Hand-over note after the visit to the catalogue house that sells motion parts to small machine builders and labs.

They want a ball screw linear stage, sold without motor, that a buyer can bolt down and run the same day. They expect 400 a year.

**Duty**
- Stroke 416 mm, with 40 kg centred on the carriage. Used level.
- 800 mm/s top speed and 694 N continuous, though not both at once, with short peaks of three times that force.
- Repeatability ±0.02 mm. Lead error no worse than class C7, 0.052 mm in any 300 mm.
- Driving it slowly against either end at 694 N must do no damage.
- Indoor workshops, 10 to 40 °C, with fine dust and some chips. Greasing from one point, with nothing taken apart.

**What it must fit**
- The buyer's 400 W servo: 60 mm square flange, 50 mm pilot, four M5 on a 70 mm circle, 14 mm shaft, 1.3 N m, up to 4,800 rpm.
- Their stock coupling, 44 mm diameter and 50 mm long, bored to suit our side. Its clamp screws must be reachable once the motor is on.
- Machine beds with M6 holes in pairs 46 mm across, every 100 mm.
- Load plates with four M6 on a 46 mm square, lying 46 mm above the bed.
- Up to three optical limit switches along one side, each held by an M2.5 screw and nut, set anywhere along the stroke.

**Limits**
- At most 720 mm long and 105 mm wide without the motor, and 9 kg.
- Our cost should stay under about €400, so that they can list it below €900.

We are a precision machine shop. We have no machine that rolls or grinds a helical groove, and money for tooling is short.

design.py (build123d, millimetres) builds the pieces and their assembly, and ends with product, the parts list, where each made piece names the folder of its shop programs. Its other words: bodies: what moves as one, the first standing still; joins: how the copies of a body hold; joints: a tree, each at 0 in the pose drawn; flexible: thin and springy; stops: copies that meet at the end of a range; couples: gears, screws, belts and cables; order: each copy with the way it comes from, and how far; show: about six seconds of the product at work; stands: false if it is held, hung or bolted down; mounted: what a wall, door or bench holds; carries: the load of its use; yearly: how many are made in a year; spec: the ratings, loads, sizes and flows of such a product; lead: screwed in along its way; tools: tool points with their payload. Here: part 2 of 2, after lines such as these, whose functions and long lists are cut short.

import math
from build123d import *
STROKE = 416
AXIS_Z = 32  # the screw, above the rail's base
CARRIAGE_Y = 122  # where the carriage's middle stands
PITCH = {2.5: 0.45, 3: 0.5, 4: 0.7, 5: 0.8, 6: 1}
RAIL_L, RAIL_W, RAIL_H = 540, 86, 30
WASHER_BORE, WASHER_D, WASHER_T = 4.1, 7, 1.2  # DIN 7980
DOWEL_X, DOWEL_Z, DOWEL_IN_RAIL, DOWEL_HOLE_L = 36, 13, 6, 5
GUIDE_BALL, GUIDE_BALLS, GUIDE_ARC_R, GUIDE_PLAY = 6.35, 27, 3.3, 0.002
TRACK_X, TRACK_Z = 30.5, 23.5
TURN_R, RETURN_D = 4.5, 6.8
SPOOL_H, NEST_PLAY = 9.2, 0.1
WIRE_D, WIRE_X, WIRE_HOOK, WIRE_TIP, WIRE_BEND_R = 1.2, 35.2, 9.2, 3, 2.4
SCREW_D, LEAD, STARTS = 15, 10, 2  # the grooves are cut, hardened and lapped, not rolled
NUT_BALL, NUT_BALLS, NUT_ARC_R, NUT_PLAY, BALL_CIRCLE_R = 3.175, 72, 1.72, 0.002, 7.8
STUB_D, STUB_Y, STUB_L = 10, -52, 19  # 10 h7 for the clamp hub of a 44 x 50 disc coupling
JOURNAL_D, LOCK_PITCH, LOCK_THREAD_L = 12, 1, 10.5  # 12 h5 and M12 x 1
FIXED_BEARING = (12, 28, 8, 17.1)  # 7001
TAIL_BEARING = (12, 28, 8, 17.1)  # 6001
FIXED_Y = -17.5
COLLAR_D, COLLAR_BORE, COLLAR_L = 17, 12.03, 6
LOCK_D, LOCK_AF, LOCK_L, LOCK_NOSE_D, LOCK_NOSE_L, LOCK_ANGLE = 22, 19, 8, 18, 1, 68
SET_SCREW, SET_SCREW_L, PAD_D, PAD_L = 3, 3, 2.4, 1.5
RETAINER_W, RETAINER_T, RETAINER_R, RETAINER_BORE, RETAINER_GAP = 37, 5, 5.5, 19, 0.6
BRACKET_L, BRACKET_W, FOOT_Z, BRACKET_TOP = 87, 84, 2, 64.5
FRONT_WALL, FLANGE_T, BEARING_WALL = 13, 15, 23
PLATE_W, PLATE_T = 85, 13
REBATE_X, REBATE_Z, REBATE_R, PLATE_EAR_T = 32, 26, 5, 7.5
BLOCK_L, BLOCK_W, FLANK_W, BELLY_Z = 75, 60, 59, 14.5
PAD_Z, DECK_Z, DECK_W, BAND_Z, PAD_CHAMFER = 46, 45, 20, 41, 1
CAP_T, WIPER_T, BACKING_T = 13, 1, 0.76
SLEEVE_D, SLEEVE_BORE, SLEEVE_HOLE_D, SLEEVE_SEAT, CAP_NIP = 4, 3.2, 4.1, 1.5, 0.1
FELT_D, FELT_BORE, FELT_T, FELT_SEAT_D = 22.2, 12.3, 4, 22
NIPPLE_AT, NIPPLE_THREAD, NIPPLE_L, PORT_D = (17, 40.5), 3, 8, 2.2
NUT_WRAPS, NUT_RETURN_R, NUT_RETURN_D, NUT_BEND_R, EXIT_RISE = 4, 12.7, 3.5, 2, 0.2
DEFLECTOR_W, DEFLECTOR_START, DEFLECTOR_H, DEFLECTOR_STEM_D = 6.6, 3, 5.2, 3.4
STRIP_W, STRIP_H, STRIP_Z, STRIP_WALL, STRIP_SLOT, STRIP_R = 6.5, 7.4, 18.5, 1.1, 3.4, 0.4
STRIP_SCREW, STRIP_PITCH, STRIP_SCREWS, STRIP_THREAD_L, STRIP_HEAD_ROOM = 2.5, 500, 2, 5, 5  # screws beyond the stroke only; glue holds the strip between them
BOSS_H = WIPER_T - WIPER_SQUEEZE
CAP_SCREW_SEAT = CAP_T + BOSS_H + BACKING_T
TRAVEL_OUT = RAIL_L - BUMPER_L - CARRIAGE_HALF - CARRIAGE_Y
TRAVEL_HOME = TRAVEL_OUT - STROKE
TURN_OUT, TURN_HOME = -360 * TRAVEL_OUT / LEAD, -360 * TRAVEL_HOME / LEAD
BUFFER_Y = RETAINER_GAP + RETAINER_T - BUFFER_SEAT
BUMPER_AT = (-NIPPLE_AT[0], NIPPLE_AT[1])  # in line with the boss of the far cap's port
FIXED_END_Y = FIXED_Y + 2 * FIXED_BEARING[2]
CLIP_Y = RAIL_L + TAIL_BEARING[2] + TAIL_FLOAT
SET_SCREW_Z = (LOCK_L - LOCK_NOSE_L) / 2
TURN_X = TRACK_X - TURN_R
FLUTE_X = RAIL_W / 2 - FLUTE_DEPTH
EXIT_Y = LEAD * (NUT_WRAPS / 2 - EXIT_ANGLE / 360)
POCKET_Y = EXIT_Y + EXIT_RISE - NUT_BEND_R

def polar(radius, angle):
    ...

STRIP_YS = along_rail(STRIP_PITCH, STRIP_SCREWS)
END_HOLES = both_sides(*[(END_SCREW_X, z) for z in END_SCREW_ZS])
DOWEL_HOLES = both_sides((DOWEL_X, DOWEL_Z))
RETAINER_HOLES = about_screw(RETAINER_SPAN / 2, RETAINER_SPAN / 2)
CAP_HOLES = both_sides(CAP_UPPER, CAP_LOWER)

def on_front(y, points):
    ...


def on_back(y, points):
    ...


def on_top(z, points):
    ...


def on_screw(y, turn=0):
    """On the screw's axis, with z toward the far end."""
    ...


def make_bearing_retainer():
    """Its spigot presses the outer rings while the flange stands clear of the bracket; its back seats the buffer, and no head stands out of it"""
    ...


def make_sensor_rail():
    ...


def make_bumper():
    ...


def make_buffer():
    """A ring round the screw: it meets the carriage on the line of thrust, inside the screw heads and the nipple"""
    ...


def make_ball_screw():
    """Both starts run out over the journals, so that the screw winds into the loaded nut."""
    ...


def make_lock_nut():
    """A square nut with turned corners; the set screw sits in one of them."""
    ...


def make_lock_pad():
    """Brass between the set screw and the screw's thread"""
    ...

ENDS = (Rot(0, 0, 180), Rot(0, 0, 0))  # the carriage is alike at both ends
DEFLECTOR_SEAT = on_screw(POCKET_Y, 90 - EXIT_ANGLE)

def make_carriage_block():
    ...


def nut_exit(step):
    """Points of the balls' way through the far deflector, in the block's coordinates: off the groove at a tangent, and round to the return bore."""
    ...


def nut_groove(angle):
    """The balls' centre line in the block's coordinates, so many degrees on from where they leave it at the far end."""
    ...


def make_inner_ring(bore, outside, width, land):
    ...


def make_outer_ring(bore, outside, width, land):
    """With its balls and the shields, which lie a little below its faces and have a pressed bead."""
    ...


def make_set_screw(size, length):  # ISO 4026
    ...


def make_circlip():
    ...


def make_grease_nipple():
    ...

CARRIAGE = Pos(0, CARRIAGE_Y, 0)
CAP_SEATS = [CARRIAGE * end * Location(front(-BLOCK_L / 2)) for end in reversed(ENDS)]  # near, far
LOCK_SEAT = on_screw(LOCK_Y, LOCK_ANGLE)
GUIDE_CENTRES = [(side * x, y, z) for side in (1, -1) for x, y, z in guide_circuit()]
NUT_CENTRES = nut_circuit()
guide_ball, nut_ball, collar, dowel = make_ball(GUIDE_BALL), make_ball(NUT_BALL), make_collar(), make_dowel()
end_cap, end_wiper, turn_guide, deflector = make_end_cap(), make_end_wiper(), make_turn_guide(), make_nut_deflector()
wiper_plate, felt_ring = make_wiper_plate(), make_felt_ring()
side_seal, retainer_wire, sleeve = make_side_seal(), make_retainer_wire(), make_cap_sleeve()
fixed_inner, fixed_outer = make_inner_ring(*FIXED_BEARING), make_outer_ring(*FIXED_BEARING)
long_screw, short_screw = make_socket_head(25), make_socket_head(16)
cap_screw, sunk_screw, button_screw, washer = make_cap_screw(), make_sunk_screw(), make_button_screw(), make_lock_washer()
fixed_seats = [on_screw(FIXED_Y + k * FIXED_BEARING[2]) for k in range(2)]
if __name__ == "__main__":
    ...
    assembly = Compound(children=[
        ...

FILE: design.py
        Location((FLUTE_X, 0, STRIP_Z)) * make_sensor_rail(),  # Sensor rail-1
        on_screw(RETAINER_GAP) * make_bearing_retainer(),  # Bearing retainer-1
        on_front(RAIL_L, [BUMPER_AT])[0] * make_bumper(),  # Bumper-1
        on_screw(BUFFER_Y) * make_buffer(),  # Buffer-1
        *[seat * fixed_outer for seat in fixed_seats],  # Fixed bearing outer
        on_screw(RAIL_L) * make_outer_ring(*TAIL_BEARING),  # Tail bearing outer-1
        *[place * long_screw for place in on_front(-FLANGE_T - WASHER_T, END_HOLES)],  # Bracket screw
        *[place * short_screw for place in on_back(RAIL_L + PLATE_EAR_T + WASHER_T, END_HOLES)],  # Plate screw
        *[place * washer for place in on_front(-FLANGE_T, END_HOLES) + on_back(RAIL_L + PLATE_EAR_T, END_HOLES)],  # Lock washer
        *[place * sunk_screw for place in on_back(RETAINER_GAP + RETAINER_T, RETAINER_HOLES)],  # Retainer screw
        *[place * dowel for place in on_front(DOWEL_IN_RAIL, DOWEL_HOLES) + on_back(RAIL_L - DOWEL_IN_RAIL, DOWEL_HOLES)],  # Dowel
        *[Location((FLUTE_X + STRIP_WALL, y, STRIP_Z), (0, 90, 0)) * button_screw for y in STRIP_YS],  # Sensor rail screw
        on_screw(0, 90 - 360 * CARRIAGE_Y / LEAD) * make_ball_screw(),  # Ball screw-1
        *[seat * fixed_inner for seat in fixed_seats],  # Fixed bearing inner
        on_screw(RAIL_L) * make_inner_ring(*TAIL_BEARING),  # Tail bearing inner-1
        on_screw(CLIP_Y) * make_circlip(),  # Circlip-1
        *[on_screw(y) * collar for y in (FIXED_END_Y, FIXED_Y - COLLAR_L)],  # Collar
        LOCK_SEAT * make_lock_nut(),  # Lock nut-1
        LOCK_SEAT * on_back(JOURNAL_D / 2, [(0, SET_SCREW_Z)])[0] * make_lock_pad(),  # Lock pad-1
        LOCK_SEAT * on_back(JOURNAL_D / 2 + PAD_L + SET_SCREW_L, [(0, SET_SCREW_Z)])[0] * make_set_screw(SET_SCREW, SET_SCREW_L),  # Set screw-1
        CARRIAGE * make_carriage_block(),  # Carriage block-1
        *[seat * end_cap for seat in CAP_SEATS],  # End cap
        *[seat * Pos(0, 0, CAP_T) * end_wiper for seat in CAP_SEATS],  # End wiper
        *[seat * Pos(0, 0, CAP_T + BOSS_H) * wiper_plate for seat in CAP_SEATS],  # Wiper plate
        *[seat * Pos(0, AXIS_Z, CAP_T - FELT_T) * felt_ring for seat in CAP_SEATS],  # Felt ring
        *[seat * Pos(0, TRACK_Z) * side * Pos(TURN_X, 0) * turn_guide for seat in CAP_SEATS for side in ENDS],  # Turn guide
        *[CARRIAGE * end * DEFLECTOR_SEAT * deflector for end in ENDS],  # Nut deflector
        *[CARRIAGE * side * side_seal for side in ENDS],  # Side seal
        *[CARRIAGE * side * Pos(WIRE_X, 0, TRACK_Z) * retainer_wire for side in ENDS],  # Retainer wire
        *[seat * place * cap_screw for seat in CAP_SEATS for place in on_top(CAP_SCREW_SEAT, CAP_HOLES)],  # Cap screw
        *[seat * place * sleeve for seat in CAP_SEATS for place in on_top(-SLEEVE_SEAT, CAP_HOLES)],  # Cap sleeve
        CAP_SEATS[0] * Pos(*NIPPLE_AT, CAP_SCREW_SEAT) * make_grease_nipple(),  # Grease nipple-1
        CAP_SEATS[1] * Pos(*NIPPLE_AT, CAP_T) * make_set_screw(NIPPLE_THREAD, 6),  # Grease plug-1
        *[CARRIAGE * Pos(centre) * guide_ball for centre in GUIDE_CENTRES],  # Guide ball
        *[CARRIAGE * Pos(centre) * nut_ball for centre in NUT_CENTRES],  # Nut ball
    ])


def copies(name, count, first=1):
    return [f"{name}-{k}" for k in range(first, first + count)]


def put(names, way, travel):
    return {"put": names, "from": way, "travel": travel}


def made(name, material, finish, **more):
    return {name: {"folder": name.lower().replace(" ", "_"), "material": material, "finish": finish, **more}}


def thread(male, size, pitch, start, end):
    return [{"male": male, "d": size, "pitch": pitch, "from": [0, 0, start], "to": [0, 0, end]}]


def moves(points):
    return [[round(q - p, 3) for p, q in zip(a, b)] for a, b in zip(points, points[1:])]


def guide_loading():
    """The hidden balls are fed in at the middle of each open row and pushed round the turns of the fitted caps, the deepest first; then the rows are laid in."""
    hidden, rows = [], []
    for k, (x, y, z) in enumerate(GUIDE_CENTRES, 1):
        side, end = math.copysign(1, x), math.copysign(1, y)
        if abs(x) > TURN_X and abs(y) < (BLOCK_L - GUIDE_BALL) / 2:
            rows.append(put([f"Guide ball-{k}"], [side, 0, 0], 20))
            continue
        passed = math.degrees(math.atan2(max(abs(y) - BLOCK_L / 2, 0), TURN_X - abs(x)))
        turn = [polar(TURN_R, angle) for angle in range(0, 181, 30) if angle >= passed and passed < 180]
        way = [(x, y, z), *[(side * (TURN_X - u), end * (BLOCK_L / 2 + v), z) for u, v in turn], (side * TRACK_X, 0, z), (side * RAIL_W, 0, z)]
        hidden.append((sum(map(math.dist, way, way[1:])), {"put": [f"Guide ball-{k}"], "path": moves(way)}))
    return [step for _, step in sorted(hidden, key=lambda step: -step[0])] + rows


def nut_loading():
    """A loading tube of the screw's root diameter stands in the nut and keeps the balls in its groove, until the screw pushes it out.
    They are fed through the far pocket, the deepest first: down the return bore and round the near deflector, then along the groove."""
    near_bend = [(-x, -y, z) for x, y, z in nut_exit(30)]
    hatch, out = tuple(Plane(DEFLECTOR_SEAT).from_local_coords((BALL_CIRCLE_R, DEFLECTOR_START, NUT_BEND_R))), [0, BLOCK_L, 0]
    returning, loaded, last = [], [], []
    for k, ball in enumerate(NUT_CENTRES, 1):
        (x, y, z), step = ball, {"put": [f"Nut ball-{k}"]}
        radius = math.hypot(x, z - AXIS_Z)
        if abs(y) < EXIT_Y and radius < BALL_CIRCLE_R + NEST_PLAY:
            way = [nut_groove(0), nut_exit(30)[0], hatch]
            loaded.append((y, {**step, "path": [[0, EXIT_Y - y, 0], *moves(way), out], "lead": LEAD, "at": [0, 0, AXIS_Z]}))
        elif y < POCKET_Y:
            way = [ball, *[point for point in near_bend if math.hypot(point[0], point[2] - AXIS_Z) > radius + NEST_PLAY]]
            returning.append(((round(radius, 2), y), {**step, "path": [*moves(way), out]}))
        else:
            way = [ball, hatch] if radius < math.hypot(BALL_CIRCLE_R, DEFLECTOR_START) else []
            last.append((radius, {**step, "path": [*moves(way), out]}))
    return [step for steps in (returning, loaded, last) for _, step in sorted(steps, key=lambda step: step[0])]


def cap_group(name, cap, way):
    """Both turn guides are nested in the cap before it goes on."""
    steps = [{"put": [f"End cap-{cap}"]}, put(copies("Turn guide", 2, 2 * cap - 1), [-v for v in way], 15)]
    return [put(copies("Cap sleeve", 4, 4 * cap - 3), way, 20), {"group": name, "steps": steps}, put([f"@{name}"], way, 20)]


NEAR, FAR, RIGHT, LEFT = [0, -1, 0], [0, 1, 0], [1, 0, 0], [-1, 0, 0]
SET_SCREW_WAY = list(Plane(LOCK_SEAT).y_dir)
ANGULAR_CONTACT = "angular contact ball bearing 7001 12x28x8, matched face to face"

# The module is sold bare: motor, brake, encoder, coupling, limit switches and their cables are the user's.
# A 400 W servo's 1.3 N m gives 1.3 x 2 pi x 0.85 / 0.010 = 694 N, and 4,800 rpm give 800 mm/s.
product = {
    "name": "Ball screw linear module LK2A86, 416 mm stroke",
    "yearly": 400,
    "pieces": {
        **made("Rail", "steel C45", "blackened steel"),  # S55C in such rails
        **made("Motor bracket", "aluminium 6061-T6", "black anodised"),
        **made("End plate", "aluminium 6061-T6", "anodised aluminium"),
        **made("Sensor rail", "aluminium 6063-T6", "black anodised"),
        **made("Bearing retainer", "steel C45", "blackened steel"),
        **made("Bumper", "TPU", "black rubber"),  # urethane of 95 Shore A, like the buffer
        **made("Buffer", "TPU", "black rubber"),
        **made("Ball screw", "case-hardening steel 16MnCr5", "polished steel", threads=thread(True, JOURNAL_D, LOCK_PITCH, STUB_Y + STUB_L, STUB_Y + STUB_L + LOCK_THREAD_L)),
        **made("Collar", "steel C45", "blackened steel"),
        **made("Lock nut", "steel C45", "blackened steel", threads=thread(False, JOURNAL_D, LOCK_PITCH, 0, LOCK_L)),
        **made("Lock pad", "brass C360", "brass"),
        **made("Carriage block", "case-hardening steel 16MnCr5", "ground steel"),
        **made("End cap", "acetal (POM)", "black plastic"),
        **made("End wiper", "rubber NBR", "black rubber"),
        **made("Wiper plate", "steel DC01", "blackened steel"),
        **made("Felt ring", "felt", "grey felt"),
        **made("Cap sleeve", "brass C360", "brass"),
        **made("Turn guide", "acetal (POM)", "black plastic"),
        **made("Nut deflector", "acetal (POM)", "black plastic"),
        **made("Side seal", "rubber NBR", "black rubber"),
        **made("Retainer wire", "stainless spring steel 301", "stainless steel", flexible=True),
        "Guide ball": {"bought": f"BALL {GUIDE_BALL}"},
        "Nut ball": {"bought": f"BALL {NUT_BALL}"},
        "Fixed bearing outer": {"bought": ANGULAR_CONTACT, "material": "bearing steel 100Cr6", "finish": "steel", "grams": 15},
        "Fixed bearing inner": {"bought": ANGULAR_CONTACT, "material": "bearing steel 100Cr6", "finish": "steel", "grams": 6},
        "Tail bearing outer": {"bought": "BEARING 6001"},
        "Tail bearing inner": {"bought": "BEARING 6001"},
        "Circlip": {"bought": "circlip DIN 471 12x1", "material": "spring steel", "finish": "blackened steel", "grams": 0.4, "flexible": True},
        "Bracket screw": {"bought": "ISO4762 M4x25", "finish": "blackened steel"},
        "Plate screw": {"bought": "ISO4762 M4x16", "finish": "blackened steel"},
        "Lock washer": {"bought": "lock washer DIN 7980 4", "material": "steel", "finish": "blackened steel", "grams": 0.2},
        "Retainer screw": {"bought": "ISO10642 M4x16", "finish": "blackened steel"},  # with threadlocker, like the next three
        "Cap screw": {"bought": "ISO7380 M3x20", "finish": "blackened steel"},
        "Sensor rail screw": {"bought": "ISO7380 M2.5x5"},
        "Set screw": {"bought": "ISO4026 M3x3", "finish": "blackened steel"},
        "Grease plug": {"bought": "ISO4026 M3x6", "finish": "blackened steel"},
        "Dowel": {"bought": "ISO2338 4x10"},
        "Grease nipple": {"bought": "funnel grease nipple M3", "material": "steel", "finish": "blackened steel", "grams": 0.7,
                          "threads": thread(True, NIPPLE_THREAD, PITCH[NIPPLE_THREAD], 0, -NIPPLE_L)},
    },
    "bodies": {
        "frame": ["Rail-1"],
        "screw": ["Ball screw-1", *copies("Fixed bearing inner", 2), "Tail bearing inner-1", "Circlip-1", *copies("Collar", 2), "Lock nut-1", "Lock pad-1", "Set screw-1"],
        "carriage": ["Carriage block-1", *copies("End cap", 2), *copies("End wiper", 2), *copies("Wiper plate", 2), *copies("Felt ring", 2),
                     *copies("Turn guide", 4), *copies("Nut deflector", 2), *copies("Side seal", 2), *copies("Retainer wire", 2),
                     *copies("Cap sleeve", 8), *copies("Cap screw", 8), "Grease nipple-1", "Grease plug-1",
                     *copies("Guide ball", 2 * GUIDE_BALLS), *copies("Nut ball", NUT_BALLS)],  # the balls circulate, and are graded to take up the last play
    },
    "joins": [
        *[[pin, "Rail-1", "press"] for pin in copies("Dowel", 4)],
        ["Bumper-1", "End plate-1", "press"],
        ["Buffer-1", "Bearing retainer-1", "press"],
        ["Tail bearing outer-1", "End plate-1", "press"],
        ["Circlip-1", "Ball screw-1", "snap"],
    ],
    "joints": [
        {"name": "travel", "type": "slide", "on": "frame", "moves": "carriage", "at": [0, CARRIAGE_Y, AXIS_Z], "axis": FAR, "range": [TRAVEL_HOME, TRAVEL_OUT]},
        {"name": "screw", "type": "hinge", "on": "frame", "moves": "screw", "at": [0, FIXED_Y + FIXED_BEARING[2], AXIS_Z], "axis": FAR, "range": [TURN_OUT, TURN_HOME]},
    ],
    "couples": [{"follows": "travel", "drive": "screw", "ratio": -LEAD / 360, "between": ["Nut ball-1", "Ball screw-1"], "starts": STARTS}],
    "stops": [
        {"joint": "travel", "at": TRAVEL_HOME, "between": ["Wiper plate-1", "Buffer-1"]},
        {"joint": "travel", "at": TRAVEL_OUT, "between": ["Wiper plate-2", "Bumper-1"]},
    ],
    "order": [
        {"put": ["Rail-1"]},
        put(copies("Dowel", 2), NEAR, 15),
        put(copies("Dowel", 2, 3), FAR, 15),
        {"group": "carriage and screw", "steps": [
            {"put": ["Carriage block-1"]},
            put(["Nut deflector-1"], NEAR, 30),
            *cap_group("near cap", 1, NEAR),
            *nut_loading(),
            put(["Nut deflector-2"], FAR, 30),
            *cap_group("far cap", 2, FAR),
            *guide_loading(),
            put(["Retainer wire-1"], LEFT, 20),
            put(["Retainer wire-2"], RIGHT, 20),
            put(copies("Side seal", 2), FAR, 110),
            put(["Grease plug-1"], FAR, 15),
            *[put([f"{name}-{k}"], way, 20) for k, way in ((1, NEAR), (2, FAR)) for name in ("Felt ring", "End wiper", "Wiper plate")],
            put([*copies("Cap screw", 4), "Grease nipple-1"], NEAR, 30),
            put(copies("Cap screw", 4, 5), FAR, 30),
            {**put(["Ball screw-1"], NEAR, 500), "lead": LEAD, "at": [0, 0, AXIS_Z]},
        ]},
        put(["@carriage and screw"], NEAR, 570),
        put(["Collar-1"], NEAR, 70),
        {"group": "fixed end", "steps": [
            {"put": ["Motor bracket-1"]},
            put(["Fixed bearing outer-1", "Fixed bearing inner-1"], FAR, 30),
            put(["Fixed bearing outer-2", "Fixed bearing inner-2"], FAR, 30),
            put(["Bearing retainer-1"], FAR, 20),
            put(copies("Retainer screw", 4), FAR, 25),
            put(["Buffer-1"], FAR, 20),
        ]},
        put(["@fixed end"], NEAR, 80),
        put(copies("Lock washer", 4), NEAR, 10),
        put(copies("Bracket screw", 4), NEAR, 30),
        put(["Collar-2"], NEAR, 80),
        put(["Lock nut-1"], NEAR, 80),
        put(["Lock pad-1"], SET_SCREW_WAY, 8),
        put(["Set screw-1"], SET_SCREW_WAY, 8),
        {"group": "floating end", "steps": [
            {"put": ["End plate-1"]},
            put(["Tail bearing outer-1", "Tail bearing inner-1"], NEAR, 15),
            put(["Bumper-1"], NEAR, 15),
        ]},
        put(["@floating end"], FAR, 25),
        put(copies("Lock washer", 4, 5), FAR, 10),
        put(copies("Plate screw", 4), FAR, 25),
        put(["Circlip-1"], FAR, 10),
        put(["Sensor rail-1"], RIGHT, 15),
        put(copies("Sensor rail screw", STRIP_SCREWS), RIGHT, 20),
    ],
    "tools": [{"on": "Carriage block-1", "at": [0, CARRIAGE_Y, PAD_Z], "payload_kg": 40}],
    "carries": [{"on": ["Carriage block-1"], "newtons": 400}],
    "stands": False,
    "mounted": ["Rail-1"],
    "show": [
        {"move": {"screw": TURN_OUT}, "seconds": 2.5},
        {"move": {"screw": TURN_HOME}, "seconds": 2.7},
        {"move": {"screw": 0}, "seconds": 0.8},
    ],
    "spec": {
        "size": [FLUTE_X + STRIP_W + RAIL_W / 2, BRACKET_L + RAIL_L + PLATE_T, BRACKET_TOP],
        "grams": 8000,
        "mates": [["Motor bracket-1", "PCD 70"], ["Carriage block-1", "holes 46"]],
        "work": [{"drive": "screw", "by": "motor", "out": "travel", "travel": STROKE, "newtons": 694, "rated": 1300}],
        "loads": [{"on": "Carriage block-1", "newtons": 3 * 694, "way": way} for way in (FAR, NEAR)],  # the servo's peak
    },
}
